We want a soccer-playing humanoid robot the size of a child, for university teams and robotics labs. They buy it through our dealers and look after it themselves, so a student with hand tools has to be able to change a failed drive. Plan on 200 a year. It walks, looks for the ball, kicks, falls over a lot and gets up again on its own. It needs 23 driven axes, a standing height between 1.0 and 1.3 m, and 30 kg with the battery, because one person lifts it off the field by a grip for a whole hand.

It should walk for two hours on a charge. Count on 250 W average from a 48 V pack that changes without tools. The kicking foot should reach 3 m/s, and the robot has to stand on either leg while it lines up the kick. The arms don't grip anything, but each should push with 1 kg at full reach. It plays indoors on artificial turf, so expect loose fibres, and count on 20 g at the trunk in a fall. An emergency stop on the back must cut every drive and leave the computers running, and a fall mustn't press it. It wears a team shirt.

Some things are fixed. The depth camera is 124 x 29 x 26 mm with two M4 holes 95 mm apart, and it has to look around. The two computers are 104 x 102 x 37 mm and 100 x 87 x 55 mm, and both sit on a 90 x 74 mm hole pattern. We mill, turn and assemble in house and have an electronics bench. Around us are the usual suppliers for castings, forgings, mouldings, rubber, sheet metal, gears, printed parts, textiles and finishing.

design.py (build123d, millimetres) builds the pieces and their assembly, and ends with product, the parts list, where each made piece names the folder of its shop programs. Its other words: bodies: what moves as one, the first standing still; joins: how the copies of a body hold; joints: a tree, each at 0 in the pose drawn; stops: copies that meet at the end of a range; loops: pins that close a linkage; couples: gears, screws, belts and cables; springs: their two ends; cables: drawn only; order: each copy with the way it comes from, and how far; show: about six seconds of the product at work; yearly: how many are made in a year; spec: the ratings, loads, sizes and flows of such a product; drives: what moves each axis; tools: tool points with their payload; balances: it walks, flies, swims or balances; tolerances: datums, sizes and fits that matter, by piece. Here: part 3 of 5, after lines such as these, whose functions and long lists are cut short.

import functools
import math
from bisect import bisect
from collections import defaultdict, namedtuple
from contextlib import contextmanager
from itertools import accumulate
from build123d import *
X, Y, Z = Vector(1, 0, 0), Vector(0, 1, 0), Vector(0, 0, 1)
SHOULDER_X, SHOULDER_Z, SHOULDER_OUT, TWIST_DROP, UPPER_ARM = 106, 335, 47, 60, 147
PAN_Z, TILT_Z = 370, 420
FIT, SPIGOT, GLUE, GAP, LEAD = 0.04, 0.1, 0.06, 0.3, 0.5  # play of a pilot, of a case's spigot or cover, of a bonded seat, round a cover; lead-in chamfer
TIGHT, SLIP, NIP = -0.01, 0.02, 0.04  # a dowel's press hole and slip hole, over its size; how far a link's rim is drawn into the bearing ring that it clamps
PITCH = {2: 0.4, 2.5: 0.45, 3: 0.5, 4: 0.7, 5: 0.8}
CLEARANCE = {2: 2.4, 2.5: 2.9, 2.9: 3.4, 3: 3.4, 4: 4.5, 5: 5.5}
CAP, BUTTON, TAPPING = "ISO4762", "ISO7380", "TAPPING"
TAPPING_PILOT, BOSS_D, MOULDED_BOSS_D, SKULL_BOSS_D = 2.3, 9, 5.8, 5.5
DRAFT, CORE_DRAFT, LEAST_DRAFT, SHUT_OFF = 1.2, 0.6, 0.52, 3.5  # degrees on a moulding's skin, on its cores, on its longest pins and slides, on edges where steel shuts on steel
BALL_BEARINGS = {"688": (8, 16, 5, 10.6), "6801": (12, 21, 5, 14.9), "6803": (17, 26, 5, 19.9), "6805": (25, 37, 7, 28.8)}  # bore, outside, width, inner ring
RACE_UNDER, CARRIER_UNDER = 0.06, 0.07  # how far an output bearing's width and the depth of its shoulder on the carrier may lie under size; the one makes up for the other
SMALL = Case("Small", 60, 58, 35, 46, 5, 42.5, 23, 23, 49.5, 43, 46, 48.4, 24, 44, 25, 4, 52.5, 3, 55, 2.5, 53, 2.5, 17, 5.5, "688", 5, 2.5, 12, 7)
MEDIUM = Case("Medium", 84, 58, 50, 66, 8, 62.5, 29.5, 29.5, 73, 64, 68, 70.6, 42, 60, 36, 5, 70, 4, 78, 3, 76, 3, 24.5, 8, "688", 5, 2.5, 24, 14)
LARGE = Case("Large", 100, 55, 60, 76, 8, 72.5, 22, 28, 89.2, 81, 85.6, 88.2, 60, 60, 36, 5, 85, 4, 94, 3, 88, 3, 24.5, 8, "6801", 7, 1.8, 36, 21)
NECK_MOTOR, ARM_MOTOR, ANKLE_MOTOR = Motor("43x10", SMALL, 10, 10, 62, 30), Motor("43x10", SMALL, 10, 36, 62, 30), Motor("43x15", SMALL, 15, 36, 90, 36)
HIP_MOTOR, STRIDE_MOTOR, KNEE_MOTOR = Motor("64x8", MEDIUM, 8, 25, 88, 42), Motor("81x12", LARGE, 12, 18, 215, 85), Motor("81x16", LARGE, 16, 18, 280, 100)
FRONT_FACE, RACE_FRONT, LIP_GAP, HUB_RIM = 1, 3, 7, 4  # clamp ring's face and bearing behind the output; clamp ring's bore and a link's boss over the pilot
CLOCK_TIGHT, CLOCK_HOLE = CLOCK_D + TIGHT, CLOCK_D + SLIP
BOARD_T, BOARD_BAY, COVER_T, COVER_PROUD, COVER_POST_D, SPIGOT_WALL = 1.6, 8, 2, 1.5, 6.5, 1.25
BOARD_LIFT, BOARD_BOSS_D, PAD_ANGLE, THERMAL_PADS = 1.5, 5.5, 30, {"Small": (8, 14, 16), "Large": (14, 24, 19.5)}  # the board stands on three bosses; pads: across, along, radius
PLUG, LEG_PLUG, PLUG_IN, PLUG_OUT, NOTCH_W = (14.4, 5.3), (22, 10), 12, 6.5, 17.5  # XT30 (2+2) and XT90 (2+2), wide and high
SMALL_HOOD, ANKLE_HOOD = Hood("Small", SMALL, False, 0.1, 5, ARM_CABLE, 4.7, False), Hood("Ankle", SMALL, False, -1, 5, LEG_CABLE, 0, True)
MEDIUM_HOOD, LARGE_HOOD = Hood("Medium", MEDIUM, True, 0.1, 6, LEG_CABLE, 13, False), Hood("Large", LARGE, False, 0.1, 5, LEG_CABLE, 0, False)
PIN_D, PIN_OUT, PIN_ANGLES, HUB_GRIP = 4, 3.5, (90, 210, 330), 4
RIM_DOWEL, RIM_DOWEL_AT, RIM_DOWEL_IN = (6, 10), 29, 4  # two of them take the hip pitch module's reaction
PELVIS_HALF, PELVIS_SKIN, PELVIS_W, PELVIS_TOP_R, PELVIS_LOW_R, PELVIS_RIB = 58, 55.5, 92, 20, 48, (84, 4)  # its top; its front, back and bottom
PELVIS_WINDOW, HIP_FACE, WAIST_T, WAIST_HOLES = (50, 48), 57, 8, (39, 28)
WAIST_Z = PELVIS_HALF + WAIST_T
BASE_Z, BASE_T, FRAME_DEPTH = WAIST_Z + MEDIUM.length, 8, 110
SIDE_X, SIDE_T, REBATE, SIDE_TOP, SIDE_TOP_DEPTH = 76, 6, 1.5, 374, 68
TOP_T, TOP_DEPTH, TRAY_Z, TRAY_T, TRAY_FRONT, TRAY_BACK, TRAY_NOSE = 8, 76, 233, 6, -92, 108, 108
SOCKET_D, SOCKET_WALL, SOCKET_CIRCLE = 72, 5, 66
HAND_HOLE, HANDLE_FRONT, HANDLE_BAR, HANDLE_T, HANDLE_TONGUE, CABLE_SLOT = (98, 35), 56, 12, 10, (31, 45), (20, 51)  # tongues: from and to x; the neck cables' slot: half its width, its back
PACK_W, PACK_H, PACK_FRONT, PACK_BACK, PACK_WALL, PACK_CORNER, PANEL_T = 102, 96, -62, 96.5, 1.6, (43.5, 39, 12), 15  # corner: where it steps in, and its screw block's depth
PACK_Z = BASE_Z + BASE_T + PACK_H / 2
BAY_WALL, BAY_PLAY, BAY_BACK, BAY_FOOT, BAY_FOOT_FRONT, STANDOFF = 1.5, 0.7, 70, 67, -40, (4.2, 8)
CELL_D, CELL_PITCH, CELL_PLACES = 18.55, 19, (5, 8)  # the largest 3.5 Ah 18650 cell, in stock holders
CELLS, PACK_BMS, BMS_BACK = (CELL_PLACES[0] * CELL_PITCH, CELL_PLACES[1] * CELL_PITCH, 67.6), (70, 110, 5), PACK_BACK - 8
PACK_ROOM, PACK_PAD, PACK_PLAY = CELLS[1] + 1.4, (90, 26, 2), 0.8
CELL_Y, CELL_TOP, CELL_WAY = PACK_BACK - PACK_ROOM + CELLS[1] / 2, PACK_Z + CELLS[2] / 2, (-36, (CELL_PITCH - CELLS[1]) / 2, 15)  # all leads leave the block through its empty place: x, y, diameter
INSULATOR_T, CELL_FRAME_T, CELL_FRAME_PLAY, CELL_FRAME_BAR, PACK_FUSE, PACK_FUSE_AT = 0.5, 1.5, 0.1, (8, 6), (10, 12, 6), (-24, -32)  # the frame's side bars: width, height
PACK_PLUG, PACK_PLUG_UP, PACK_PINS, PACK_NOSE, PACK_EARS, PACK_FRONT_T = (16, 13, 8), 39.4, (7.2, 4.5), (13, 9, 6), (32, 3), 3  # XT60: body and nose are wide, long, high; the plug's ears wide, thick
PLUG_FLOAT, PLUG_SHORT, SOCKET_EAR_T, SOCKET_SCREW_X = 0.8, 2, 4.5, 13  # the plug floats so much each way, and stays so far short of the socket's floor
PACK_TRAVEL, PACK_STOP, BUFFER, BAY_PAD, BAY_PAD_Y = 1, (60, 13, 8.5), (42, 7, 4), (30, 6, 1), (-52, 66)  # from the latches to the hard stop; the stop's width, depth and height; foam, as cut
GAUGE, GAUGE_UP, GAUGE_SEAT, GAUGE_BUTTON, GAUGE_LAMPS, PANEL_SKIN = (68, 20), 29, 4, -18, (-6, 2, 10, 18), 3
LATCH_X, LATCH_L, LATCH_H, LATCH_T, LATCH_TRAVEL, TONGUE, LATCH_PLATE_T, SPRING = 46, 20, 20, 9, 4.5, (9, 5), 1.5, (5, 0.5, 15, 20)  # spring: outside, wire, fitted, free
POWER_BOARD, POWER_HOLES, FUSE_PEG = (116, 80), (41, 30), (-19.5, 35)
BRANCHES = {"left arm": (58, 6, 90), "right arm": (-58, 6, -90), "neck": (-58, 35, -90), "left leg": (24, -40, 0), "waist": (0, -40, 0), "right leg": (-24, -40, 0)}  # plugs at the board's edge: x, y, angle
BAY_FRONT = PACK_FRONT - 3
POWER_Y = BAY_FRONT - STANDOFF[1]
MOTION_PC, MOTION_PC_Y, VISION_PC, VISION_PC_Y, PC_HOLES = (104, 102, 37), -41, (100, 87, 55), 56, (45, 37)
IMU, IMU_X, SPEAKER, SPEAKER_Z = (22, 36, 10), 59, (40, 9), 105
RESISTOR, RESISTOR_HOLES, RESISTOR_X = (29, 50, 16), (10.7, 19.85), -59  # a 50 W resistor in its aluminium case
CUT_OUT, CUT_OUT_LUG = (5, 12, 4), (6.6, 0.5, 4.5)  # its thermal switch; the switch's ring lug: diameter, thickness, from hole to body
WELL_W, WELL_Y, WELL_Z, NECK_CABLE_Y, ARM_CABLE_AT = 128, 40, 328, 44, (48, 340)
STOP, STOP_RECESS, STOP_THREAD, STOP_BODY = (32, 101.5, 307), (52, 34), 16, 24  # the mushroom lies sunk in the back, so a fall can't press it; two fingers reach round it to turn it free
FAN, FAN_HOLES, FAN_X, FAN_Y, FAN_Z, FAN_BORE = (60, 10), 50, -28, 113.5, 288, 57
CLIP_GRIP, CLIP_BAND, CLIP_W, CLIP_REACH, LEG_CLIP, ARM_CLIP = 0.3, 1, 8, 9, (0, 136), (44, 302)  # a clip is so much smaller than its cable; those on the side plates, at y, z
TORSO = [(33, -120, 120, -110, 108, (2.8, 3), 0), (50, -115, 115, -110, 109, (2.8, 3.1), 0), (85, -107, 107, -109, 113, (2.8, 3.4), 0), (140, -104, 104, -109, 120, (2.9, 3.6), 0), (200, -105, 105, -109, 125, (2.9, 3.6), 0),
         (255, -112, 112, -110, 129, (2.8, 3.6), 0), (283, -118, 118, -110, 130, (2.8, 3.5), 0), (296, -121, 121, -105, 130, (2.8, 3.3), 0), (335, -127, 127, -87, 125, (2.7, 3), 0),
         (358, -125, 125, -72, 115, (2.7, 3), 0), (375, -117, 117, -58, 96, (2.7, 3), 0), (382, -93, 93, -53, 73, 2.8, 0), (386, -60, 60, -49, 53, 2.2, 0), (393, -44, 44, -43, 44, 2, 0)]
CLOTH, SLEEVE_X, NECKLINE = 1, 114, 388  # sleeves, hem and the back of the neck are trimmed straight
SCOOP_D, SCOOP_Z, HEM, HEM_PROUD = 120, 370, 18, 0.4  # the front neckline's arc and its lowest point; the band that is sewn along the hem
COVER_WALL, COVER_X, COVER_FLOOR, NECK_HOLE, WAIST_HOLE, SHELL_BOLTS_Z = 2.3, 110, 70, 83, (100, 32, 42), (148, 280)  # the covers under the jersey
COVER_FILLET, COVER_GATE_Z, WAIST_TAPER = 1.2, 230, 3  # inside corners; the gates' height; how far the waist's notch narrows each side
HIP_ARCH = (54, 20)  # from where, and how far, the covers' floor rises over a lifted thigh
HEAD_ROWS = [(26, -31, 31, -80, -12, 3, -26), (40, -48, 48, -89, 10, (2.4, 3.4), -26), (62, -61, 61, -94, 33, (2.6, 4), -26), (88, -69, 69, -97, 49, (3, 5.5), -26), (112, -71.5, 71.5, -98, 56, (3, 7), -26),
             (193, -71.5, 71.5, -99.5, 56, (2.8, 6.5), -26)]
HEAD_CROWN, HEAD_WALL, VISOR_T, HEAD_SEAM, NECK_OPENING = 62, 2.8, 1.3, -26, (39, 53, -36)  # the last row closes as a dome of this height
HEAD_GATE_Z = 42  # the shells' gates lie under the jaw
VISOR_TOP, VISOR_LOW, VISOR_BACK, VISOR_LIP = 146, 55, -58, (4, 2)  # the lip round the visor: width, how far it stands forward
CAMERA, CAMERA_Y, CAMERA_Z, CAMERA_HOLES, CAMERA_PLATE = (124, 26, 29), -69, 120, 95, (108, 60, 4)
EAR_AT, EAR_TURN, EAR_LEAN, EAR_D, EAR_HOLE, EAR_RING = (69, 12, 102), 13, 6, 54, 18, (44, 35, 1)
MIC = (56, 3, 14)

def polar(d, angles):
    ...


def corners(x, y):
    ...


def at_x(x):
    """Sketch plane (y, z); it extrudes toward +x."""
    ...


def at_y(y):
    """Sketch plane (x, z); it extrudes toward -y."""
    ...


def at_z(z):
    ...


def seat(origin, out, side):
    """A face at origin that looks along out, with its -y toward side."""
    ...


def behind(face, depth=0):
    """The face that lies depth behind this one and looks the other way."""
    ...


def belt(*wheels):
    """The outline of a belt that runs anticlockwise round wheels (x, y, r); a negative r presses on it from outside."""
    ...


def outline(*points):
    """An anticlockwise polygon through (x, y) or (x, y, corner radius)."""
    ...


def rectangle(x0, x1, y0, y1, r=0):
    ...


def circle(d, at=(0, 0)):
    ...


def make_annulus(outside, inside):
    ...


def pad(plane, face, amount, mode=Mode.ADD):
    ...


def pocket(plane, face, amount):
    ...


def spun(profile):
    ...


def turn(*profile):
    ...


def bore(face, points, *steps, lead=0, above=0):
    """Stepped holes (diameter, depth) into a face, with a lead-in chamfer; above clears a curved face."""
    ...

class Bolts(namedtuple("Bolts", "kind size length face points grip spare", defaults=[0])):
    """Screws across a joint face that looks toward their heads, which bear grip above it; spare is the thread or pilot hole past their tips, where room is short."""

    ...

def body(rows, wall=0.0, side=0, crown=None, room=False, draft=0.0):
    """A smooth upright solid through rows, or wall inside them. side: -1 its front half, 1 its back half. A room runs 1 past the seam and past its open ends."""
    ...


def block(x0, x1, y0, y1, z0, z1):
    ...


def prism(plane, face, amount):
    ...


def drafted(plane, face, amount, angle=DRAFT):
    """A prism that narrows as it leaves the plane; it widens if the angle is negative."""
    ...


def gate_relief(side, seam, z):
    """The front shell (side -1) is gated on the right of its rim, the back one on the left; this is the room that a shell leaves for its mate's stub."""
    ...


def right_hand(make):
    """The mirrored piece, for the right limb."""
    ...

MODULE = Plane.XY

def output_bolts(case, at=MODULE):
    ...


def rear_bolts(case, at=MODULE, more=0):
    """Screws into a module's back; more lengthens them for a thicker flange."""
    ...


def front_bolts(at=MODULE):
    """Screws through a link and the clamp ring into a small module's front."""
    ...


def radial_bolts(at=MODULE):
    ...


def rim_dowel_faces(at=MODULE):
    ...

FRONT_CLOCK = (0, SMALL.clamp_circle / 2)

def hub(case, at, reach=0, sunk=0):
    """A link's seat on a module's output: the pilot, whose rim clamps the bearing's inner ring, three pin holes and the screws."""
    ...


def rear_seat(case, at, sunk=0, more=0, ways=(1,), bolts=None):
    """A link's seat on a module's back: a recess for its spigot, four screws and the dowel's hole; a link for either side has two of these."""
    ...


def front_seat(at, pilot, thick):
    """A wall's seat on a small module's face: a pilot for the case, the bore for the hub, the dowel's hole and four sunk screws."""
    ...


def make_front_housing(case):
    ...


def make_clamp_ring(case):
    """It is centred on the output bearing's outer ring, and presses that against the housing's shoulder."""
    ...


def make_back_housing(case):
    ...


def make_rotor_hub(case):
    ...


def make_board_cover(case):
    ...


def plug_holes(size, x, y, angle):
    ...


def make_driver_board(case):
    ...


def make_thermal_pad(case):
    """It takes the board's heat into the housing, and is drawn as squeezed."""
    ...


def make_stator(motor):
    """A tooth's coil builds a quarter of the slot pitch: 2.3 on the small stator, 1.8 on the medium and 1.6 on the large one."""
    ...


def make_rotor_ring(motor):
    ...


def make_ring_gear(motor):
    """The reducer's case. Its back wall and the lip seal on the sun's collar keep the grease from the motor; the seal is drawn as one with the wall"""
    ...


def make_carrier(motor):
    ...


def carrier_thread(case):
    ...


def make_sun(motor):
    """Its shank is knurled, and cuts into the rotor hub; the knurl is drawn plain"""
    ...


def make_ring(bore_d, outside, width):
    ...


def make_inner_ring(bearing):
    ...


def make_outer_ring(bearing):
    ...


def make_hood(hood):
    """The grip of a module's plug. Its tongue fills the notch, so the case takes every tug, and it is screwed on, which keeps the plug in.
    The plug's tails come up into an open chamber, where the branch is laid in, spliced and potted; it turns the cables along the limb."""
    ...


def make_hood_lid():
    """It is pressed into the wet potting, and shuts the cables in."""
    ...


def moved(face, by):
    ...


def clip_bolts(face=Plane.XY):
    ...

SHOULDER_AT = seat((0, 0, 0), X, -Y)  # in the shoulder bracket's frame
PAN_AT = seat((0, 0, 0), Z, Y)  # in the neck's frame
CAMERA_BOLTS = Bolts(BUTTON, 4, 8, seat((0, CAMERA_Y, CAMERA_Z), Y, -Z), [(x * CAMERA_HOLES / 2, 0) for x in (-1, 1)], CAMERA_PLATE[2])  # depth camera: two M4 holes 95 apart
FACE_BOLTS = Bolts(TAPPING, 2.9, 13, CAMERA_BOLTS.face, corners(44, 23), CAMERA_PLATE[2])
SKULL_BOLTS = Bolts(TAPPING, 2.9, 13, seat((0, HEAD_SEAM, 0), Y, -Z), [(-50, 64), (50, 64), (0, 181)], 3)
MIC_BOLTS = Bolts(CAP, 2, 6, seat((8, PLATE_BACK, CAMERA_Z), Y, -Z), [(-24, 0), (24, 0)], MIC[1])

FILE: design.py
def camera_outline(play=0):
    width, _, high = CAMERA
    return belt(((high - width) / 2, CAMERA_Z, high / 2 + play), ((width - high) / 2, CAMERA_Z, high / 2 + play))


@functools.cache
def skull(wall, side, room=False):
    return body(HEAD_ROWS, wall, side, HEAD_CROWN, room, DRAFT)


def visor_prism(play=0, draft=-CORE_DRAFT):
    shape = outline((-47 + play, VISOR_LOW + play, 34), (47 - play, VISOR_LOW + play, 34), (80, 112 + 2 * play), (80, VISOR_TOP - play), (-80, VISOR_TOP - play), (-80, 112 + 2 * play))
    return drafted(at_y(VISOR_BACK - play), shape, 60, draft)


def camera_window():
    return drafted(at_y(CAMERA_Y), camera_outline(0.5), 40, -CORE_DRAFT)


def neck_opening(side, rear_draft=CORE_DRAFT):
    half, top, front = NECK_OPENING
    return drafted(at_y(HEAD_SEAM - side), rectangle(-half, half, 0, top), *((HEAD_SEAM + 1 - front, SHUT_OFF) if side < 0 else (-100, rear_draft)))


def above_chin(wall):
    return drafted(at_y(HEAD_SEAM + 2), rectangle(-90, 90, HEAD_ROWS[0][0] + 0.3 + wall, 220), 90, CORE_DRAFT)


def make_head_front():
    with BuildPart() as p:
        add(skull(0, -1) & above_chin(0))
        add((Pos(0, -VISOR_LIP[1], 0) * skull(0, -1)) & visor_prism(-VISOR_LIP[0], DRAFT))
        add((skull(HEAD_WALL, -1, True) & above_chin(HEAD_WALL)).cut(*FACE_BOLTS.bosses(MOULDED_BOSS_D, -40, CORE_DRAFT), *SKULL_BOLTS.bosses(SKULL_BOSS_D, -90, LEAST_DRAFT)), mode=Mode.SUBTRACT)
        add(visor_prism().cut(skull(VISOR_T + 0.05, -1)), mode=Mode.SUBTRACT)  # the visor's rebate
        add([camera_window(), neck_opening(-1), gate_relief(-1, HEAD_SEAM, HEAD_GATE_Z)], mode=Mode.SUBTRACT)
        FACE_BOLTS.tap()
        SKULL_BOLTS.tap()
    return p.part


def make_visor():
    with BuildPart() as p:
        add(skull(0, -1) & visor_prism(0.4))
        add([skull(VISOR_T, -1), camera_window()], mode=Mode.SUBTRACT)
    return p.part


EAR_FACES = [Plane(Pos(way * EAR_AT[0], *EAR_AT[1:]) * Rot(0, 0, way * EAR_TURN) * Rot(0, way * (90 + EAR_LEAN), 0)) for way in (1, -1)]


def ear_holes(play=0):
    return [prism(at_x(way * 58), circle(EAR_HOLE - play, EAR_AT[1:]), way * 50) for way in (1, -1)]


def make_head_back():
    with BuildPart() as p:
        add(skull(0, 1))
        add(skull(HEAD_WALL, 1, True).cut(*SKULL_BOLTS.bosses(BOSS_D + 0.5, 90, CORE_DRAFT)), mode=Mode.SUBTRACT)
        add([neck_opening(1), gate_relief(1, HEAD_SEAM, HEAD_GATE_Z), *SKULL_BOLTS.wells(90), *ear_holes()], mode=Mode.SUBTRACT)
        SKULL_BOLTS.clear()
    return p.part


def make_ear():
    """It lies on the shell, located by a spigot; a groove takes the ring, and its holes let sound into the head, to the microphones."""
    face = EAR_FACES[0]
    with BuildPart() as p:
        add(face.location * spun([(0, 0), (EAR_D, 0, 1.2), (EAR_D, -14), (0, -14)]))
        add(skull(-0.05, 1), mode=Mode.SUBTRACT)
        add(ear_holes(2 * GAP)[0] & prism(face, circle(EAR_D), -5))
        pocket(face, make_annulus(EAR_RING[0] + 2 * GAP, EAR_RING[1] - 2 * GAP), -EAR_RING[2])
        bore(face, [(0, 0), *polar(10, range(0, 360, 60))], (2.5, 5))
    return p.part


def make_camera():
    with BuildPart() as p:
        pad(at_y(CAMERA_Y), camera_outline(), CAMERA[1])
        pocket(at_y(CAMERA_Y - CAMERA[1]), camera_outline(-2), -1)
        bore(CAMERA_BOLTS.face, CAMERA_BOLTS.points, (4, 6))
    return p.part


def make_camera_glass():
    with BuildPart() as p:
        pad(at_y(CAMERA_Y - CAMERA[1]), camera_outline(-2), -1)
        for x, d in ((-CAMERA_HOLES / 2, 8), (-11, 8), (9, 13), (CAMERA_HOLES / 2, 8)):  # two imagers, the colour lens and the projector
            bore(at_y(CAMERA_Y - CAMERA[1]), [(x, CAMERA_Z)], (d, 0.6), lead=0.4)
    return p.part


def make_microphones():
    with BuildPart() as p:
        pad(MIC_BOLTS.face, rectangle(-MIC[0] / 2, MIC[0] / 2, -MIC[2] / 2, MIC[2] / 2, 2), MIC[1])
        MIC_BOLTS.clear()
    return p.part


# ================================================================ Pelvis and trunk
WAIST_AT = seat((0, 0, WAIST_Z), -Z, -Y)
WAIST_BOLTS = Bolts(BUTTON, 5, 16, at_z(PELVIS_HALF), corners(*WAIST_HOLES), 5)
FRAME_X, BASE_TOP, TOP_Z, TRAY_TOP = SIDE_X + REBATE, BASE_Z + BASE_T, SIDE_TOP - TOP_T, TRAY_Z + TRAY_T
SHOULDER = Vector(SHOULDER_X, 0, SHOULDER_Z)
SOCKET_FOOT = SIDE_X + SIDE_T - SHOULDER_X
SOCKET_BOLTS = Bolts(CAP, 3, 12, behind(MODULE, -SOCKET_FOOT), polar(SOCKET_CIRCLE, range(45, 360, 90)), SIDE_T)
HANDLE_BOLTS = Bolts(BUTTON, 5, 12, at_z(TOP_Z), corners(sum(HANDLE_TONGUE) / 2, 27), 4)
RESISTOR_BOLTS = Bolts(BUTTON, 3, 8, seat((RESISTOR_X, 0, BASE_Z), -Z, -Y), corners(*RESISTOR_HOLES)[::2], 2)
CUT_OUT_AT = Plane(RESISTOR_BOLTS.face.location * Pos(*RESISTOR_BOLTS.points[0], RESISTOR_BOLTS.grip))
WAIST_REAR_BOLTS = rear_bolts(MEDIUM, WAIST_AT)._replace(length=10, grip=3.8)  # their heads lie under the battery
PACK_STOP_BOLTS = Bolts(CAP, 4, 20, seat((0, -FRAME_DEPTH / 2, BASE_Z + BASE_T / 2), -Y, -Z), [(-24, 0), (24, 0)], PACK_STOP[1])
PACK_SOCKET_BOLTS = Bolts(BUTTON, 3, 6, seat((0, BAY_FRONT - BAY_WALL, PACK_Z + PACK_PLUG_UP), Y, -Z), [(way * SOCKET_SCREW_X, 0) for way in (-1, 1)], BAY_WALL)
BAY_BOLTS = Bolts(BUTTON, 4, 8, at_z(BASE_TOP), corners(61, 28), BAY_WALL)
PC_BOLTS = [Bolts(BUTTON, 3, 8, seat((0, y, TRAY_TOP), -Z, -Y), corners(*PC_HOLES), 4) for y in (MOTION_PC_Y, VISION_PC_Y)]
IMU_BOLTS = Bolts(CAP, 2.5, 8, seat((IMU_X, 0, BASE_Z), -Z, -Y), [(0, -14.5), (0, 14.5)], 3)
POWER_AT = seat((0, POWER_Y, PACK_Z), -Y, -Z)
POWER_BOLTS = Bolts(BUTTON, 3, 6, POWER_AT, corners(*POWER_HOLES), BOARD_T)
PANEL_AT = seat((0, PACK_BACK, PACK_Z), Y, -Z)
PANEL_BOLTS = Bolts(TAPPING, 2.9, 13, PANEL_AT, corners(PACK_W / 2 - 4.5, PACK_H / 2 - 5), 5)
GAUGE_BOLTS = Bolts(TAPPING, 2.9, 9.5, Plane((0, GAUGE_UP, GAUGE_SEAT), X, -Z), [(way * (GAUGE[0] / 2 - 5), 0) for way in (-1, 1)], BOARD_T)
LATCH_Z = LATCH_PLATE_T + GAP  # the sliders' underside, above the panel's
SPEAKER_AT = seat((0, -103, SPEAKER_Z), Y, Z)
STOP_AT = seat(STOP, Y, -Z)
FAN_BOLTS = Bolts(TAPPING, 2.9, 16, seat((FAN_X, FAN_Y, FAN_Z), -Y, -Z), corners(FAN_HOLES / 2, FAN_HOLES / 2), FAN[1], 0.8)
CLIP_FACES = [seat((SIDE_X + SIDE_T, *LEG_CLIP), X, -Z), *(seat((SIDE_X + SIDE_T, way * ARM_CLIP[0], ARM_CLIP[1]), X, Y * way) for way in (1, -1))]  # the last serves on the right side


def frame_bolts(way):
    """Screws through a side plate into the edges of the base plate, the top plate and the tray."""
    face = lambda x, z: seat((way * x, 0, z), X * way, Z)
    return [Bolts(CAP, 4, 12, face(FRAME_X, BASE_Z + BASE_T / 2), [(y, 0) for y in (-44, 0, 44)], SIDE_T - REBATE), Bolts(CAP, 4, 12, face(FRAME_X, TOP_Z + TOP_T / 2), [(-24, 0), (24, 0)], SIDE_T - REBATE),
            Bolts(CAP, 3, 12, face(SIDE_X, TRAY_Z + TRAY_T / 2), [(-44, 0), (44, 0)], SIDE_T)]


def shell_bolts(side):
    """Screws through the chest (side -1) or back (side 1) cover into the side plates' edges."""
    return Bolts(BUTTON, 3, 10, seat((0, side * FRAME_DEPTH / 2, 0), Y * side, -Z), [(way * (SIDE_X + SIDE_T / 2), z) for way in (-1, 1) for z in SHELL_BOLTS_Z], 3)


def make_pelvis():
    h = PELVIS_SKIN
    with BuildPart() as p:
        pad(at_x(-PELVIS_W / 2), outline((-h, -h, PELVIS_LOW_R), (h, -h, PELVIS_LOW_R), (h, PELVIS_HALF, PELVIS_TOP_R), (-h, PELVIS_HALF, PELVIS_TOP_R)), PELVIS_W)
        chamfer(p.faces().filter_by(Axis.X).edges(), 1.5)
        for way in (-1, 1):
            bore(seat((way * PELVIS_W / 2, 0, 0), X * way, Y), [(0, 0)], (LARGE.d, (PELVIS_W - PELVIS_RIB[1]) / 2), (PELVIS_RIB[0], PELVIS_W / 2), lead=1)
            for bolts in radial_bolts(seat((way * HIP_FACE, 0, 0), X * way, Y)):
                bolts._replace(face=bolts.face.offset(-1), grip=bolts.grip + 1).clear(4)
            for face in rim_dowel_faces(seat((way * HIP_FACE, 0, 0), X * way, Y)):
                bore(face.offset(PELVIS_HALF - LARGE.d / 2), [(0, 0)], (RIM_DOWEL[0] + TIGHT, PELVIS_HALF - LARGE.d / 2 + 1))
        pocket(at_y(h + 1), rectangle(-PELVIS_WINDOW[0] / 2, PELVIS_WINDOW[0] / 2, -PELVIS_WINDOW[1] / 2, PELVIS_WINDOW[1] / 2, 8), h - PELVIS_RIB[0] / 2 + 10)  # a window for fingers round the two plugs
        for way in (-1, 1):
            pocket(at_x(-PELVIS_W / 2), circle(12, (way * 43, 44)), PELVIS_W)  # lightening
        WAIST_BOLTS.tap()
    return p.part


def make_waist_plate():
    with BuildPart() as p:
        pad(at_z(PELVIS_HALF), rectangle(-PELVIS_W / 2, PELVIS_W / 2, -WAIST_HOLES[1] - 7, WAIST_HOLES[1] + 7, 7), WAIST_T)
        hub(MEDIUM, WAIST_AT, sunk=WAIST_T - HUB_GRIP)
        WAIST_BOLTS.clear(WAIST_T - WAIST_BOLTS.grip)
    return p.part


def make_base_plate():
    with BuildPart() as p:
        pad(at_z(BASE_Z), rectangle(-FRAME_X, FRAME_X, -FRAME_DEPTH / 2, FRAME_DEPTH / 2, 2), BASE_T)
        rear_seat(MEDIUM, WAIST_AT, sunk=BASE_T - WAIST_REAR_BOLTS.grip, bolts=WAIST_REAR_BOLTS)
        bore(at_z(BASE_TOP), [(0, 0)], (MEDIUM.board_d - 10, BASE_T))
        for x, y in corners(44, 40):
            pocket(at_z(BASE_Z), belt((x - 4, y, 8), (x + 4, y, 8)), BASE_T)
        BAY_BOLTS.tap(through=BASE_T)
        IMU_BOLTS.tap(through=BASE_T)
        RESISTOR_BOLTS.tap(through=BASE_T)
        PACK_STOP_BOLTS.tap()
        for way in (-1, 1):
            frame_bolts(way)[0].tap()
    return p.part


def make_side_plate():
    half, top = FRAME_DEPTH / 2, SIDE_TOP_DEPTH / 2
    with BuildPart() as p:
        pad(at_x(SIDE_X), outline((-half, BASE_Z, 3), (half, BASE_Z, 3), (half, 300, 40), (top, SIDE_TOP, 3), (-top, SIDE_TOP, 3), (-half, 300, 40)), SIDE_T)
        for z0, z1 in ((BASE_Z - 1, BASE_TOP), (TOP_Z, SIDE_TOP + 1)):
            pocket(at_x(SIDE_X), rectangle(-FRAME_DEPTH, FRAME_DEPTH, z0, z1), REBATE)
        for z0, z1 in ((158, 224), (262, 294)):
            pocket(at_x(SIDE_X), rectangle(12 - half, half - 12, z0, z1, 12), SIDE_T)
        module = moved(SHOULDER_AT, SHOULDER)
        bore(module.offset(SOCKET_FOOT), [(0, 0)], (SMALL.d, SIDE_T), lead=LEAD)
        SOCKET_BOLTS._replace(face=Plane(module.location * SOCKET_BOLTS.face.location)).clear()
        for bolts in frame_bolts(1):
            bolts.clear()
        for side in (-1, 1):
            shell_bolts(side).tap()
        for face in CLIP_FACES:
            clip_bolts(face).tap(through=SIDE_T)
    return p.part


def socket_profile():
    face, hole = SOCKET_WALL - FRONT_FACE, SMALL.pilot + LIP_GAP + 1
    return [(hole, face, 0.3), (SOCKET_D, face, 1), (SOCKET_D, SOCKET_FOOT, 0.3), (SMALL.d, SOCKET_FOOT, LEAD), (SMALL.d, -FRONT_FACE), (hole, -FRONT_FACE)]


def make_shoulder_socket():
    with BuildPart() as p:
        turn(*socket_profile())
        front_bolts().clear(SOCKET_WALL - front_bolts().grip)
        bore(behind(MODULE, FRONT_FACE), [FRONT_CLOCK], (CLOCK_HOLE, SOCKET_WALL))
        SOCKET_BOLTS.tap()
    return p.part


def make_top_plate():
    with BuildPart() as p:
        pad(at_z(TOP_Z), outline((-FRAME_X, -SIDE_TOP_DEPTH / 2), (-50, -TOP_DEPTH / 2), (50, -TOP_DEPTH / 2), (FRAME_X, -SIDE_TOP_DEPTH / 2), (FRAME_X, SIDE_TOP_DEPTH / 2), (50, TOP_DEPTH / 2), (-50, TOP_DEPTH / 2), (-FRAME_X, SIDE_TOP_DEPTH / 2)), TOP_T)
        front_seat(moved(PAN_AT, Z * PAN_Z), PAN_Z - FRONT_FACE - TOP_Z, SIDE_TOP - PAN_Z + FRONT_FACE)
        for way in (-1, 1):
            pocket(at_z(TOP_Z), rectangle(way * 53 - 14, way * 53 + 14, -16, 16, 7), TOP_T)
            frame_bolts(way)[1].tap()
        HANDLE_BOLTS.clear(TOP_T - HANDLE_BOLTS.grip)
    return p.part


def make_handle():
    """Its two tongues lie under the top plate, which bears on them when the robot is lifted. A bar keeps the neck's cables from the fingers."""
    (wide, deep), (inner, outer), (slot, slot_back), root = HAND_HOLE, HANDLE_TONGUE, CABLE_SLOT, TOP_DEPTH / 2 - 2
    half, back = wide / 2 + HANDLE_BAR, HANDLE_FRONT + deep + HANDLE_BAR
    side = [(slot, slot_back, 6.5), (slot + 4, root, 6.5), (inner, root - 4, 6.5), (inner, 4 - root, 3), (outer, 4 - root, 3), (outer, root, 6.5), (half, HANDLE_FRONT - 4, 12), (half, back, 24)]
    with BuildPart() as p:
        pad(at_z(TOP_Z), outline(*side, *((-x, y, r) for x, y, r in side[::-1])), -HANDLE_T)
        pocket(at_z(TOP_Z), rectangle(-wide / 2, wide / 2, HANDLE_FRONT, HANDLE_FRONT + deep, 12), -HANDLE_T)
        chamfer(p.faces().filter_by(Axis.Z).edges(), 2)
        HANDLE_BOLTS.tap(through=HANDLE_T)
    return p.part


def make_tray():
    half, wing = TRAY_NOSE / 2, FRAME_DEPTH / 2 - 3
    with BuildPart() as p:
        pad(at_z(TRAY_Z), outline((-half, TRAY_FRONT, 10), (half, TRAY_FRONT, 10), (half, -wing, 9), (SIDE_X, -wing), (SIDE_X, wing), (half, wing, 9), (half, TRAY_BACK, 10),
                                  (-half, TRAY_BACK, 10), (-half, wing, 9), (-SIDE_X, wing), (-SIDE_X, -wing), (-half, -wing, 9)), TRAY_T)
        for y, bolts in zip((MOTION_PC_Y, VISION_PC_Y), PC_BOLTS):
            pocket(at_z(TRAY_Z), rectangle(-38, 38, y - 38, y + 38, 10), TRAY_T)
            bolts.clear(TRAY_T - bolts.grip)
        for way in (-1, 1):
            pocket(at_z(TRAY_Z), belt((way * 63, -28, 7), (way * 63, 28, 7)), TRAY_T)
            frame_bolts(way)[2].tap()
    return p.part


def make_computer(size, bolts):
    """A board on four feet, under its finned cooler and fan."""
    width, depth, high = size
    with BuildPart() as p:
        for at in corners(*PC_HOLES):
            pad(Plane.XY, circle(7, at), 5)
        pad(at_z(5), rectangle(-width / 2, width / 2, -depth / 2, depth / 2, 4), high / 2 - 5)
        pad(at_z(high / 2), rectangle(8 - width / 2, width / 2 - 8, 4 - depth / 2, depth / 2 - 4), high / 2)
        with BuildSketch(at_z(high)):
            with GridLocations(8, 1, 9, 1):
                Rectangle(4, depth)
            Circle(30)
        extrude(amount=4 - high / 2, mode=Mode.SUBTRACT)
        bore(behind(Plane.XY), corners(*PC_HOLES), (bolts.size, 6))
    return p.part


def make_imu():
    width, length, high = IMU
    with BuildPart() as p:
        pad(IMU_BOLTS.face, rectangle(-width / 2, width / 2, -length / 2, length / 2, 3), IMU_BOLTS.grip)
        pad(IMU_BOLTS.face, rectangle(-width / 2, width / 2, -width / 2, width / 2, 1), high)
        IMU_BOLTS.clear()
    return p.part


def make_resistor():
    width, length, high = RESISTOR
    with BuildPart() as p:
        pad(RESISTOR_BOLTS.face, rectangle(-width / 2, width / 2, -length / 2, length / 2, 2), RESISTOR_BOLTS.grip)
        pad(RESISTOR_BOLTS.face, rectangle(-7, 7, -length / 2, length / 2), high)
        RESISTOR_BOLTS.clear()
    return p.part


def make_cut_out():
    """A bimetal switch in a ring lug, which lies under one of the brake resistor's screws."""
    (wide, long, high), (lug, thick, neck) = CUT_OUT, CUT_OUT_LUG
    with BuildPart() as p:
        pad(Plane.XY, belt((0, 0, lug / 2), (-wide / 2, -neck, 0), (wide / 2, -neck, 0)), thick)
        pad(Plane.XY, rectangle(-wide / 2, wide / 2, -neck - long, -neck), high)
        pocket(Plane.XY, circle(CLEARANCE[RESISTOR_BOLTS.size]), thick)
    return p.part


def pack_outline(grow=0, r=4):
    return rectangle(-PACK_W / 2 - grow, PACK_W / 2 + grow, PACK_Z - PACK_H / 2 - grow, PACK_Z + PACK_H / 2 + grow, r + grow)


def plug_outline(grow=0, size=PACK_PLUG, r=2):
    width, high = size[0] + 2 * grow, size[-1] + 2 * grow
    return rectangle(-width / 2, width / 2, PACK_Z + PACK_PLUG_UP - high / 2, PACK_Z + PACK_PLUG_UP + high / 2, r)


BAY_HALF, BAY_TOP = PACK_W / 2 + BAY_PLAY, BASE_TOP + PACK_H + BAY_PLAY
BAY_WINDOWS, BAY_WINDOW_X, BAY_WINDOW_Z, BAY_FRONT_WINDOW, BAY_WINDOW_R = [(-46, -2), (12, 56)], 36, (PACK_Z - 28, PACK_Z + 34), (30, 22), 8
BAY_HEM, BAY_NOTCH = BASE_TOP + 9, (PACK_PLUG[0] / 2 + 1, BAY_FRONT + 8, PACK_Z + PACK_PLUG_UP - PACK_PLUG[2] / 2 - 1)  # the walls' lower edge in front; room for the plug


def make_battery_bay():
    """A bent hood on the base plate, with a foot on each side; its front wall carries the power board and the pack's socket."""
    t, bend, (wide, high) = BAY_WALL, BAY_FRONT + BAY_WALL, BAY_FRONT_WINDOW
    half = [(BAY_FOOT, BASE_TOP, 0), (BAY_FOOT, BASE_TOP + t, 0), (BAY_HALF + t, BASE_TOP + t, t), (BAY_HALF + t, BAY_TOP + t, 2 * t)]
    inner = [(BAY_HALF, BAY_TOP, t), (BAY_HALF, BASE_TOP, 2 * t)]
    flipped = lambda points: [(-x, z, r) for x, z, r in points[::-1]]
    with BuildPart() as p:
        pad(at_y(BAY_BACK), outline(*half, *flipped(half), *flipped(inner), *inner), BAY_BACK - bend - 2 * t)
        pad(at_x(2 * t - BAY_HALF), outline((BAY_FRONT - t, BAY_HEM), (BAY_FRONT, BAY_HEM), (BAY_FRONT, BAY_TOP, t), (0, BAY_TOP), (0, BAY_TOP + t), (BAY_FRONT - t, BAY_TOP + t, 2 * t)), 2 * BAY_HALF - 4 * t)
        pocket(at_x(-BAY_FOOT), rectangle(BAY_FRONT, BAY_FOOT_FRONT, BASE_Z, BAY_HEM), 2 * BAY_FOOT)
        for y0, y1 in BAY_WINDOWS:
            pocket(at_x(-BAY_FOOT), rectangle(y0, y1, *BAY_WINDOW_Z, BAY_WINDOW_R), 2 * BAY_FOOT)
            pocket(at_z(BAY_TOP), rectangle(-BAY_WINDOW_X, BAY_WINDOW_X, y0, y1, BAY_WINDOW_R), t)
        pocket(at_y(BAY_FRONT), rectangle(-wide, wide, PACK_Z - high, PACK_Z + high, BAY_WINDOW_R), t)
        pocket(at_z(BAY_NOTCH[2]), rectangle(-BAY_NOTCH[0], BAY_NOTCH[0], POWER_Y, BAY_NOTCH[1]), 20)
        bore(POWER_AT, POWER_BOLTS.points, (STANDOFF[0], STANDOFF[1]))
        BAY_BOLTS.clear()
        PACK_SOCKET_BOLTS.clear()
    return p.part


BUFFER_AT = seat((0, PACK_FRONT - 0.75 * BUFFER[2], BASE_TOP + PACK_STOP[2] - BUFFER[1] / 2), Y, -Z)
BAY_PAD_FACES = [face for y in BAY_PAD_Y for face in (seat((0, y, BAY_TOP), -Z, Y), *(seat((way * BAY_HALF, y, PACK_Z), -X * way, Y) for way in (-1, 1)))]


def make_pack_stop():
    """The pack's forward stop, on the base plate's edge. Its buffer holds the pack against the latches; a push or a fall lands on the two faces beside it, before the plug bottoms."""
    (wide, deep, high), back = PACK_STOP, -FRAME_DEPTH / 2
    face, ledge = PACK_FRONT - PACK_TRAVEL, BASE_TOP - LEAD
    with BuildPart() as p:
        pad(at_x(-wide / 2), outline((back - deep, BASE_Z), (back, BASE_Z), (back, ledge), (face, ledge), (face, BASE_TOP + high), (back - deep, BASE_TOP + high)), wide)
        pocket(at_y(face), rectangle(-BUFFER[0] / 2 - 1, BUFFER[0] / 2 + 1, ledge, BAY_TOP, 1.6), face - BUFFER_AT.origin.Y)
        PACK_STOP_BOLTS.clear()
    return p.part


def pack_sides():
    """The pack's section: it falls a little from the middle to each side, for draft."""
    half, high = PACK_W / 2, PACK_H / 2 - PACK_W / 2 * math.tan(math.radians(CORE_DRAFT))
    return outline((half, PACK_Z - high, 3), (half, PACK_Z + high, 3), (0, PACK_Z + PACK_H / 2), (-half, PACK_Z + high, 3), (-half, PACK_Z - high, 3), (0, PACK_Z - PACK_H / 2))


def pack_rebates():
    """The corners step in, except for a block at the back round each screw; inside they are the cells' rails."""
    x, z, deep = PACK_CORNER
    return [drafted(at_y(PACK_BACK - deep), rectangle(*sorted((sx * (x + 1), sx * PACK_W)), *sorted((PACK_Z + sz * z, PACK_Z + sz * PACK_H)), 1), 170, -LEAST_DRAFT) for sx, sz in corners(1, 1)]


def cell_room(play=0):
    """The room for the cells and their board, between the case's rails; it narrows toward the front, for draft."""
    half, high, x, z = (v - play for v in (PACK_W / 2 - PACK_WALL, PACK_H / 2 - PACK_WALL - 0.4, PACK_CORNER[0] - 0.6, PACK_CORNER[1] - PACK_WALL + 0.1))
    quarter = [(half, z, 0), (x, z, 1 + play), (x, high, 2)]
    cross = [(sx * a, PACK_Z + sz * b, r) for sx, sz in corners(1, 1) for a, b, r in quarter[::sx * sz]]
    return drafted(at_y(PACK_BACK), outline(*cross), PACK_ROOM, LEAST_DRAFT)


def pack_room():
    """The cells' room, and one in front of it for the plug's ears."""
    start = PACK_BACK - PACK_ROOM + 0.2
    return [cell_room(), drafted(at_y(start), rectangle(-38, 38, PACK_Z - 30, PACK_Z + PACK_H / 2 - 2 * PACK_WALL - 0.4, 2), start - PACK_FRONT - PACK_FRONT_T)]


def make_battery_case():
    with BuildPart() as p:
        pad(at_y(PACK_BACK), pack_sides(), PACK_BACK - PACK_FRONT)
        chamfer(p.faces().sort_by(Axis.Y)[0].edges(), 1)  # it leads the pack in between the bay's pads
        add([*pack_room(), *pack_rebates()], mode=Mode.SUBTRACT)
        for way in (-1, 1):
            with BuildSketch(at_x(way * PACK_W / 2)) as vents:
                with Locations((15, PACK_Z)):
                    with GridLocations(12, 32, 9, 2):
                        SlotOverall(24, 4, rotation=90)
            extrude(vents.sketch, amount=-way * 4, mode=Mode.SUBTRACT)
        pocket(at_y(PACK_FRONT), plug_outline(PLUG_FLOAT), -PACK_FRONT_T)
        PANEL_BOLTS.tap()
    return p.part


def make_battery_panel():
    reach, root = LATCH_X - LATCH_L - LATCH_TRAVEL, LATCH_X - LATCH_L + 5 - SPRING[2]
    with BuildPart() as p:
        pad(Plane.XY, rectangle(-PACK_W / 2, PACK_W / 2, -PACK_H / 2, PACK_H / 2, 4), PANEL_T)
        chamfer(p.faces().sort_by(Axis.Z)[-1].edges(), 1)
        pocket(Plane.XY, latch_plate_outline(GAP), LATCH_PLATE_T)
        for way in (-1, 1):
            span = lambda a, b, half: rectangle(*sorted((way * a, way * b)), -half, half)
            pocket(Plane.XY, span(reach, LATCH_X, LATCH_H / 2 + GAP), LATCH_Z + LATCH_T + GAP)
            pocket(Plane.XY, span(LATCH_X, PACK_W, LATCH_H / 2 - 2 + GAP), LATCH_Z + TONGUE[1] + GAP)
            pocket(Plane.XY, span(root, reach, SPRING[0] / 2 + GAP), LATCH_Z + LATCH_T / 2 + SPRING[0] / 2 + GAP)
            pocket(Plane.XY, span(LATCH_X - 13 - LATCH_TRAVEL, LATCH_X - 2, LATCH_H / 2 - 2), PANEL_T)
            pocket(Plane.XY, rectangle(-36, 36, *sorted((way * 18, way * 40)), 4), PANEL_T - PANEL_SKIN)
        add(GAUGE_BOLTS.bosses(7, GAUGE_SEAT + PANEL_SKIN - PANEL_T))
        GAUGE_BOLTS.tap()
        bore(at_z(PANEL_T), [(GAUGE_BUTTON, GAUGE_UP)], (7, PANEL_SKIN))
        bore(at_z(PANEL_T), [(x, GAUGE_UP) for x in GAUGE_LAMPS], (2.6, PANEL_SKIN))
        PANEL_BOLTS._replace(face=Plane.XY).clear(PANEL_T)
    return p.part


def make_gauge():
    """The pack's on button and four charge lamps with light pipes, in the panel's frame."""
    with BuildPart() as p:
        pad(GAUGE_BOLTS.face, rectangle(-GAUGE[0] / 2, GAUGE[0] / 2, -GAUGE[1] / 2, GAUGE[1] / 2, 3), BOARD_T)
        for x, d, proud in ((GAUGE_BUTTON, 6, 1), *((x, 2, 0) for x in GAUGE_LAMPS)):
            pad(at_z(GAUGE_SEAT), circle(d, (x, GAUGE_UP)), PANEL_T + proud - GAUGE_SEAT)
        GAUGE_BOLTS.clear()
    return p.part


def latch_plate_outline(grow=0):
    return rectangle(-PACK_W / 2 + 0.5 - grow, PACK_W / 2 - 0.5 + grow, -LATCH_H / 2 - 4 - grow, LATCH_H / 2 + 4 + grow, 1)


def make_latch_plate():
    with BuildPart() as p:
        pad(Plane.XY, latch_plate_outline(), LATCH_PLATE_T)
    return p.part


def make_latch():
    """A slider with a finger pocket; its wedge tongue catches behind the back cover."""
    long, thick = TONGUE
    with BuildPart() as p:
        pad(Plane.XY, rectangle(-LATCH_L, 0, -LATCH_H / 2, LATCH_H / 2), LATCH_T)
        pad(at_y(LATCH_H / 2 - 2), outline((0, 0), (long - 4, 0), (long, thick - 1.2), (long, thick), (0, thick)), LATCH_H - 4)
        pocket(at_z(LATCH_T), rectangle(-13, -2, 2 - LATCH_H / 2, LATCH_H / 2 - 2, 2), 2 - LATCH_T)
        bore(seat((-LATCH_L, 0, LATCH_T / 2), -X, Z), [(0, 0)], (SPRING[0] + 0.6, 5))
    return p.part


def make_block(size, r=1):
    with BuildPart() as p:
        pad(Plane.XY, rectangle(-size[0] / 2, size[0] / 2, -size[1] / 2, size[1] / 2, r), size[2])
    return p.part


def make_cell_block():
    """Thirty-nine 18650 cells in 5 x 8 places, between two holders with their welded bars."""
    width, length, high = CELLS
    with BuildPart() as p:
        for z in (0, high - 5):
            pad(at_z(z), rectangle(-width / 2, width / 2, -length / 2, length / 2, 2), 5)
        with BuildSketch(at_z(5)):
            with Locations(*GridLocations(CELL_PITCH, CELL_PITCH, *CELL_PLACES).locations[1:]):
                Circle(CELL_D / 2)
        extrude(amount=high - 10)
        for z in (0, high - 5):
            pocket(at_z(z), circle(CELL_WAY[2], CELL_WAY[:2]), 5)
    return p.part

def make_cell_insulator():
    """A self-adhesive sheet over all the bars on one face of the block."""
    with BuildPart() as p:
        add(make_block((*CELLS[:2], INSULATOR_T), 2))
        pocket(Plane.XY, circle(CELL_WAY[2], CELL_WAY[:2]), INSULATOR_T)
    return p.part


CELL_FRAME_Z = CELL_TOP + INSULATOR_T
BMS_Z, BMS_FRONT, PLUG_EARS_BACK = CELL_FRAME_Z + CELL_FRAME_T, BMS_BACK - PACK_BMS[1], PACK_FRONT + PACK_FRONT_T + PACK_EARS[1]


def make_cell_frame():
    """One lies on each insulator. Its side bars taper with the case's rails, and hold the block up, down and sideways. The upper one also carries the protection board clear of the bars, and backs the plug."""
    (bar, high), half, front, face = CELL_FRAME_BAR, CELLS[0] / 2, PLUG_EARS_BACK + 0.2, at_z(CELL_FRAME_Z)
    back, gap, (x, y, d) = CELL_Y + CELLS[1] / 2, PACK_PLUG[0] / 2 + PLUG_FLOAT + 0.7, CELL_WAY
    with BuildPart() as p:
        pad(face, rectangle(-half, half, front, back, 2), CELL_FRAME_T)
        for way in (-1, 1):
            span = lambda a, b, y0, y1, r=0: rectangle(*sorted((way * a, way * b)), y0, y1, r)
            pad(face, span(half - bar, half, BMS_FRONT, back - 2), high)
            pad(face, span(gap, PACK_EARS[0] / 2, front, front + 6), PACK_PLUG[2] + 1)
            pocket(face, span(-x - d / 2 - 4, -x + d / 2, front - d, CELL_Y + y + d / 2, 3), CELL_FRAME_T)
        add(cell_room(CELL_FRAME_PLAY), mode=Mode.INTERSECT)
        pocket(face, rectangle(-gap, gap, PACK_FRONT, front + 11, 2), CELL_FRAME_T)
        pocket(face, rectangle(4 - PACK_BMS[0] / 2, PACK_BMS[0] / 2 - 4, BMS_FRONT + 4, BMS_BACK - 4, 4), CELL_FRAME_T)  # room for the board's solder joints
    return p.part


NOSE_TIP = POWER_Y + 1 + PLUG_SHORT


def make_pack_plug():
    """It floats in the case's window, with its ears between the front wall and the cell frame, and its nose finds the socket."""
    face = NOSE_TIP + PACK_NOSE[1]
    with BuildPart() as p:
        pad(at_y(face), plug_outline(size=PACK_NOSE), PACK_NOSE[1])
        chamfer(p.faces().sort_by(Axis.Y)[0].edges(), 1)
        pad(at_y(face), plug_outline(), -PACK_PLUG[1])
        pad(at_y(PLUG_EARS_BACK), plug_outline(size=(PACK_EARS[0], PACK_PLUG[2])), PACK_EARS[1])
    return p.part


def make_pack_socket():
    """Its ears are screwed to the bay's wall, so the board's solder joints take no push or pull."""
    face, mouth = PACK_SOCKET_BOLTS.face, NOSE_TIP + PACK_NOSE[1] - PLUG_SHORT
    with BuildPart() as p:
        pad(at_y(mouth), plug_outline(), mouth - POWER_Y)
        pad(at_y(face.origin.Y), plug_outline(size=(2 * SOCKET_SCREW_X + PACK_PLUG[2], PACK_PLUG[2])), SOCKET_EAR_T)
        pocket(at_y(mouth), plug_outline(0.1, PACK_NOSE), PACK_NOSE[1])
        chamfer(p.faces().sort_by(Axis.Y)[-1].inner_wires()[0].edges(), LEAD)
        PACK_SOCKET_BOLTS.tap(through=SOCKET_EAR_T)
    return p.part


BRANCH_HOLES = [plug_holes(LEG_PLUG if "leg" in name else PLUG, *at) for name, at in BRANCHES.items()]


def make_power_board():
    with BuildPart() as p:
        pad(Plane.XY, rectangle(-POWER_BOARD[0] / 2, POWER_BOARD[0] / 2, -POWER_BOARD[1] / 2, POWER_BOARD[1] / 2 + 4, 3), BOARD_T)
        bore(at_z(BOARD_T), POWER_BOLTS.points, (3.2, BOARD_T))
        bore(at_z(BOARD_T), [(way * PACK_PINS[0] / 2, PACK_PLUG_UP) for way in (-1, 1)], (PACK_PINS[1], BOARD_T))  # XT60
        bore(at_z(BOARD_T), [FUSE_PEG], (2.4, BOARD_T))  # the fuse holder's peg
        for d, points in BRANCH_HOLES:
            bore(at_z(BOARD_T), points, (d, BOARD_T))
    return p.part


def make_speaker():
    d, high = SPEAKER
    with BuildPart() as p:
        turn((0, 2), (d - 6, 0), (d, 0), (d, 2.5), (20, high - 4), (20, high), (0, high))
    return p.part


def make_stop_button():
    """A 16 mm mushroom stop switch: the panel's face is z = 0, and its nut clamps the cover's wall."""
    with BuildPart() as p:
        turn((0, 20), (20, 19), (28, 15), (28, 11), (14, 10), (14, 4), (20, 4), (20, 0), (STOP_THREAD, 0), (STOP_THREAD, -12), (14.5, -12), (14.5, -STOP_BODY), (0, -STOP_BODY))
    return p.part


def make_stop_nut():
    with BuildPart() as p:
        with BuildSketch():
            RegularPolygon(12, 6, major_radius=False)
            Circle(STOP_THREAD / 2, mode=Mode.SUBTRACT)
        extrude(amount=8)
    return p.part


def make_fan():
    side, thick = FAN
    with BuildPart() as p:
        pad(Plane.XY, rectangle(-side / 2, side / 2, -side / 2, side / 2, 4), thick)
        pocket(Plane.XY, make_annulus(FAN_BORE, 26), thick)
        with BuildSketch():  # struts; the blades are left out
            with PolarLocations(0, 2, 45, 180):
                Rectangle(side, 3)
        extrude(amount=2)
        FAN_BOLTS._replace(face=Plane.XY).clear()
    return p.part


def make_clip(cable):
    d = cable - CLIP_GRIP
    r = d / 2 + CLIP_BAND
    with BuildPart() as p:
        pad(at_x(-CLIP_W / 2), circle(2 * r, (0, r)) + rectangle(0, CLIP_REACH + CLIP_W / 2, 0, 2 * CLIP_BAND), CLIP_W)
        pocket(at_x(-CLIP_W / 2), circle(d, (0, r)), CLIP_W)
        clip_bolts().clear()
    return p.part


@functools.cache
def torso(wall, side, room=False):
    return body(TORSO, wall, side, room=room, draft=DRAFT)


def cover_body(side, wall):
    """The outside of the chest (side -1) or back (side 1), or what lies wall inside it: the jersey's shape, cut flat at the arms and at the waist."""
    start, rise, floor = HIP_ARCH[0] - 0.4 * wall, HIP_ARCH[1], COVER_FLOOR + wall
    half = [(start, floor), (start + rise, floor + rise), (COVER_X - wall, floor + rise), (COVER_X - wall, NECKLINE + 2 + 10 * wall)]
    frame = outline(*half, *((-x, z) for x, z in half[::-1]))
    return torso(CLOTH + 0.1 + wall, side, bool(wall)) & drafted(at_y(-2 * side), frame, -140 * side, CORE_DRAFT)


def cover_notches(side):
    """What is open to the seam: the waist with the leg cables, the shoulders with the arm cables, the neck and its cables."""
    d, *reach = WAIST_HOLE
    shoulder = belt((0, SHOULDER_Z, SOCKET_D / 2 + 0.5), (*ARM_CABLE_AT, 5)) if side > 0 else circle(SOCKET_D + 1, (0, SHOULDER_Z))
    neck = prism(at_z(TOP_Z), circle(NECK_HOLE), 60) if side < 0 else prism(at_z(WELL_Z - 10), belt((0, 20, 30), (0, NECK_CABLE_Y - 8, 30)), 120)
    waist = belt((0, -4 * side, d / 2 + 1), (0, side * (reach[side > 0] + WAIST_TAPER - 1), d / 2 + 1 - WAIST_TAPER))
    return [prism(at_z(COVER_FLOOR - 30), waist, 36), *(prism(at_x(way * 90), shoulder, way * 60) for way in (-1, 1)), neck]


def well(more=0):
    """The recess in the back for the handle, or what lies so far round it."""
    recess = drafted(at_y(WELL_Y - more), rectangle(-WELL_W / 2 - more, WELL_W / 2 + more, WELL_Z - more, 440, COVER_FILLET + 0.5 + more), -110, -CORE_DRAFT)
    return recess if more else recess.fillet(COVER_FILLET, recess.faces().sort_by(Axis.Y)[0].edges())


def stop_recess(more=0):
    """The recess that guards the stop button, or what lies so far round it, which runs into the wall of the handle's recess."""
    half, high = (size / 2 + more for size in STOP_RECESS)
    top = 0 if more else 4
    recess = drafted(STOP_AT.offset(-more), outline((-half, -high, 8 + more), (half, -high, 8 + more), (half, high + more, top), (-half, high + more, top)), 40, -DRAFT)
    return recess if more else recess.fillet(COVER_FILLET, recess.faces().sort_by(Axis.Y)[0].edges())


def handle_notch():
    return drafted(at_y(WELL_Y + 1), rectangle(3 - WELL_W / 2, WELL_W / 2 - 3, TOP_Z - HANDLE_T - 1.5, 440), WELL_Y + 3, -SHUT_OFF)


def pack_mouth(more=0):
    """The opening for the battery, or its collar, behind which the latches catch."""
    return drafted(at_y(PACK_BACK + LATCH_Z + TONGUE[1] + SPIGOT - (0 if more else 1)), pack_outline(PACK_PLAY + more), -50, -CORE_DRAFT)


def fan_duct():
    """The fan lies on the rim of a duct, so that all its air leaves by the slots."""
    return drafted(FAN_BOLTS.face, circle(FAN_BORE + 4), -20, -CORE_DRAFT) - drafted(FAN_BOLTS.face, circle(FAN_BORE), -20, CORE_DRAFT)


def cover_room(side):
    """A cover's hollow. It is rounded where floor, battery collar, handle recess and fan duct meet the skin, so that a fall finds no notch there."""
    room, top = cover_body(side, COVER_WALL).solid(), COVER_FLOOR + HIP_ARCH[1] + 2 * COVER_WALL
    skin = max(room.faces(), key=lambda f: f.area)
    room = room.fillet(COVER_FILLET, [e for e in skin.edges() if e.center().Z < top])
    for wall in [pack_mouth(3), well(COVER_WALL), fan_duct()] * (side > 0):
        room = (room - wall).solid()
        room = room.fillet(COVER_FILLET, [e for e in room.edges() if (e @ 0.5).Y > WELL_Y and max(wall.distance_to(e @ 0.5), skin.distance_to(e @ 0.5)) < 0.01])
    return room


def make_torso_cover(side):
    bolts = shell_bolts(side)
    keep = [stop_recess(COVER_WALL), *FAN_BOLTS.bosses(MOULDED_BOSS_D, -20, CORE_DRAFT)] if side > 0 else [drafted(SPEAKER_AT.offset(2.5), circle(SPEAKER[0] + 4), -12, -DRAFT)]
    with BuildPart() as p:
        add(cover_body(side, 0))
        add(cover_room(side).cut(*bolts.bosses(BOSS_D + 1, 90, CORE_DRAFT), *keep), mode=Mode.SUBTRACT)
        add([*cover_notches(side), gate_relief(side, 0, COVER_GATE_Z), *bolts.wells(90)], mode=Mode.SUBTRACT)
        bolts.clear()
        if side > 0:
            add([well(), stop_recess(), handle_notch(), pack_mouth()], mode=Mode.SUBTRACT)
            with BuildSketch(at_y(FAN_Y)):  # the fan's outlet; air comes in at waist and neck
                for x in range(-24, 25, 8):
                    with Locations((FAN_X + x, FAN_Z)):
                        SlotOverall(round(2 * math.sqrt((FAN_BORE / 2 - 3.5) ** 2 - x * x)) + 5, 5.5, rotation=90)
            extrude(amount=-20, mode=Mode.SUBTRACT)
            FAN_BOLTS.tap()
            bore(STOP_AT, [(0, 0)], (STOP_THREAD + 0.5, COVER_WALL))
        else:
            bore(SPEAKER_AT.offset(2.5), [(0, 0)], (SPEAKER[0] + GAP, 2.5), (SPEAKER[0] - 4, 4.5))
            bore(SPEAKER_AT, [(0, 0), *polar(12, range(0, 360, 60)), *polar(24, range(0, 360, 30))], (3, 15))
    return p.part


SCOOP_AT = (0, SCOOP_Z + SCOOP_D / 2)
JERSEY_HOLES = [((STOP[0], STOP[2]), STOP_RECESS[0] - 4), ((FAN_X, FAN_Z), FAN_BORE - 1)]  # in its back, round the stop button and over the fan


def jersey_body(side, wall):
    """The jersey's outside, or what lies wall inside it, with its raised hem."""
    return torso(wall, side, bool(wall)) + (torso(wall - HEM_PROUD, side, bool(wall)) & block(-200, 200, -200, 200, 0, TORSO[0][0] + HEM - wall))


def make_jersey(side):
    with BuildPart() as p:
        add(jersey_body(side, 0))
        add(jersey_body(side, CLOTH), mode=Mode.SUBTRACT)
        add(block(-SLEEVE_X, SLEEVE_X, -140, 140, TORSO[0][0] + 1, NECKLINE), mode=Mode.INTERSECT)
        for at, d in JERSEY_HOLES if side > 0 else [(SCOOP_AT, SCOOP_D)]:
            pocket(at_y(0), circle(d, at), -140 * side)
    return p.part


# ================================================================ The list of pieces
SHAPES, PIECES = {}, {}
AL5052, AL6061, AL7075, STEEL, BEARING_STEEL, NYLON, PC_ABS = "aluminium 5052-H32", "aluminium 6061-T6", "aluminium 7075-T6", "alloy steel 42CrMo4", "bearing steel 100Cr6", "PA12", "PC-ABS"
BLACK, SILVER, ORANGE = (f"{colour} anodised aluminium" for colour in ("#1b1c1e", "#9a9ca0", "#e2691f"))
GUNMETAL, COVER_BLACK = "#7f8186 paint", "#202124 plastic"


def made(name, material, finish, make, *args, **more):
    SHAPES[name] = functools.partial(make, *args)
    PIECES[name] = {"folder": name.lower().replace(" ", "_"), "material": material, "finish": finish, **more}


def made_pair(name, material, finish, make, *args):
    made(f"Left {name}", material, finish, make, *args)
    made(f"Right {name}", material, finish, right_hand, functools.partial(make, *args))


def bought(name, what, make, *args, **more):
    SHAPES[name] = functools.partial(make, *args)
    PIECES[name] = {"bought": what, **more}


def tapped(d, points, z, depth):
    return [{"male": False, "d": d, "pitch": PITCH[d], "from": [x, y, z], "to": [x, y, z + depth]} for x, y in points]


for case, race, race_g in ((SMALL, "CRBT355A", 26), (MEDIUM, "CRBS508", 80), (LARGE, "CRBS608", 94)):
    made(f"{case.name} front housing", AL6061, BLACK, make_front_housing, case)
    made(f"{case.name} back housing", AL6061, BLACK, make_back_housing, case)
    made(f"{case.name} rotor hub", AL7075, "aluminium", make_rotor_hub, case)
    made(f"{case.name} clamp ring", AL7075, BLACK, make_clamp_ring, case)
    what = f"crossed roller bearing {race} {case.pilot} x {case.race_d} x {case.race_w}, sealed, ring widths 0/-{RACE_UNDER}"
    bought(f"{case.name} output bearing inner", what, make_ring, case.pilot, case.pilot + HUB_RIM + 0.5, case.race_w, material="steel", finish="steel", grams=0.4 * race_g)
    bought(f"{case.name} output bearing outer", what, make_ring, case.pilot + HUB_RIM + 0.6, case.race_d, case.race_w, material="steel", finish="steel", grams=0.6 * race_g)
for case in (SMALL, LARGE):
    made(f"{case.name} board cover", AL6061, BLACK, make_board_cover, case)
    made(f"{case.name} driver board", "FR4", "green", make_driver_board, case)
    across, along, _ = THERMAL_PADS[case.name]
    bought(f"{case.name} thermal pad", f"insulating thermal gap pad {across} x {along} x 2, 6 W/mK, self-adhesive", make_thermal_pad, case, material="rubber", finish="#6f86a8 rubber")
for hood in (SMALL_HOOD, ANKLE_HOOD, MEDIUM_HOOD, LARGE_HOOD):
    made(f"{hood.name} plug hood", NYLON, COVER_BLACK, make_hood, hood)
made("Hood lid", NYLON, COVER_BLACK, make_hood_lid)
for motor in (ARM_MOTOR, ANKLE_MOTOR, HIP_MOTOR, STRIDE_MOTOR, KNEE_MOTOR):
    what = f"frameless brushless motor {motor.name} 48 V, outer rotor, {motor.case.slots} slots, {motor.case.pole_pairs} pole pairs, with winding thermistor"
    bought(f"Stator {motor.name}", what, make_stator, motor, material="steel", finish="copper", grams=motor.stator_g)
    bought(f"Rotor ring {motor.name}", what, make_rotor_ring, motor, material="steel", finish="steel", grams=motor.rotor_g)
for motor, ring_g, carrier_g, sun_g in ((NECK_MOTOR, 44, 66, 15), (ARM_MOTOR, 44, 74, 2), (HIP_MOTOR, 107, 205, 7), (KNEE_MOTOR, 115, 255, 8)):
    what, case = f"planetary reducer {motor.ratio}:1, two stages, {motor.case.gear_d} mm, sealed, keyed ring, separate input pinion with knurled shank, light alloy flange output, depth of its bearing shoulder 0/-{CARRIER_UNDER}", motor.case
    bought(f"Ring gear {motor.ratio} to 1", what, make_ring_gear, motor, material="steel", finish="blackened steel", grams=ring_g)
    bought(f"Planet carrier {motor.ratio} to 1", what, make_carrier, motor, material="steel", finish="steel", grams=carrier_g, threads=tapped(case.out_screw, output_bolts(case).points, 0, -carrier_thread(case)))
    bought(f"Sun {motor.ratio} to 1", what, make_sun, motor, material="steel", finish="steel", grams=sun_g)
for size in BALL_BEARINGS:
    what, more = f"BEARING {size}", {}
    if size in (SMALL.bearing, MEDIUM.bearing, LARGE.bearing):  # both rings of a rotor's bearing are pressed, so it has the larger clearance
        what, more = f"deep groove ball bearing {size}-2RS C3", {"material": "steel", "finish": "steel"}
    bought(f"Bearing {size} inner", what, make_inner_ring, size, **more)
    bought(f"Bearing {size} outer", what, make_outer_ring, size, **more)
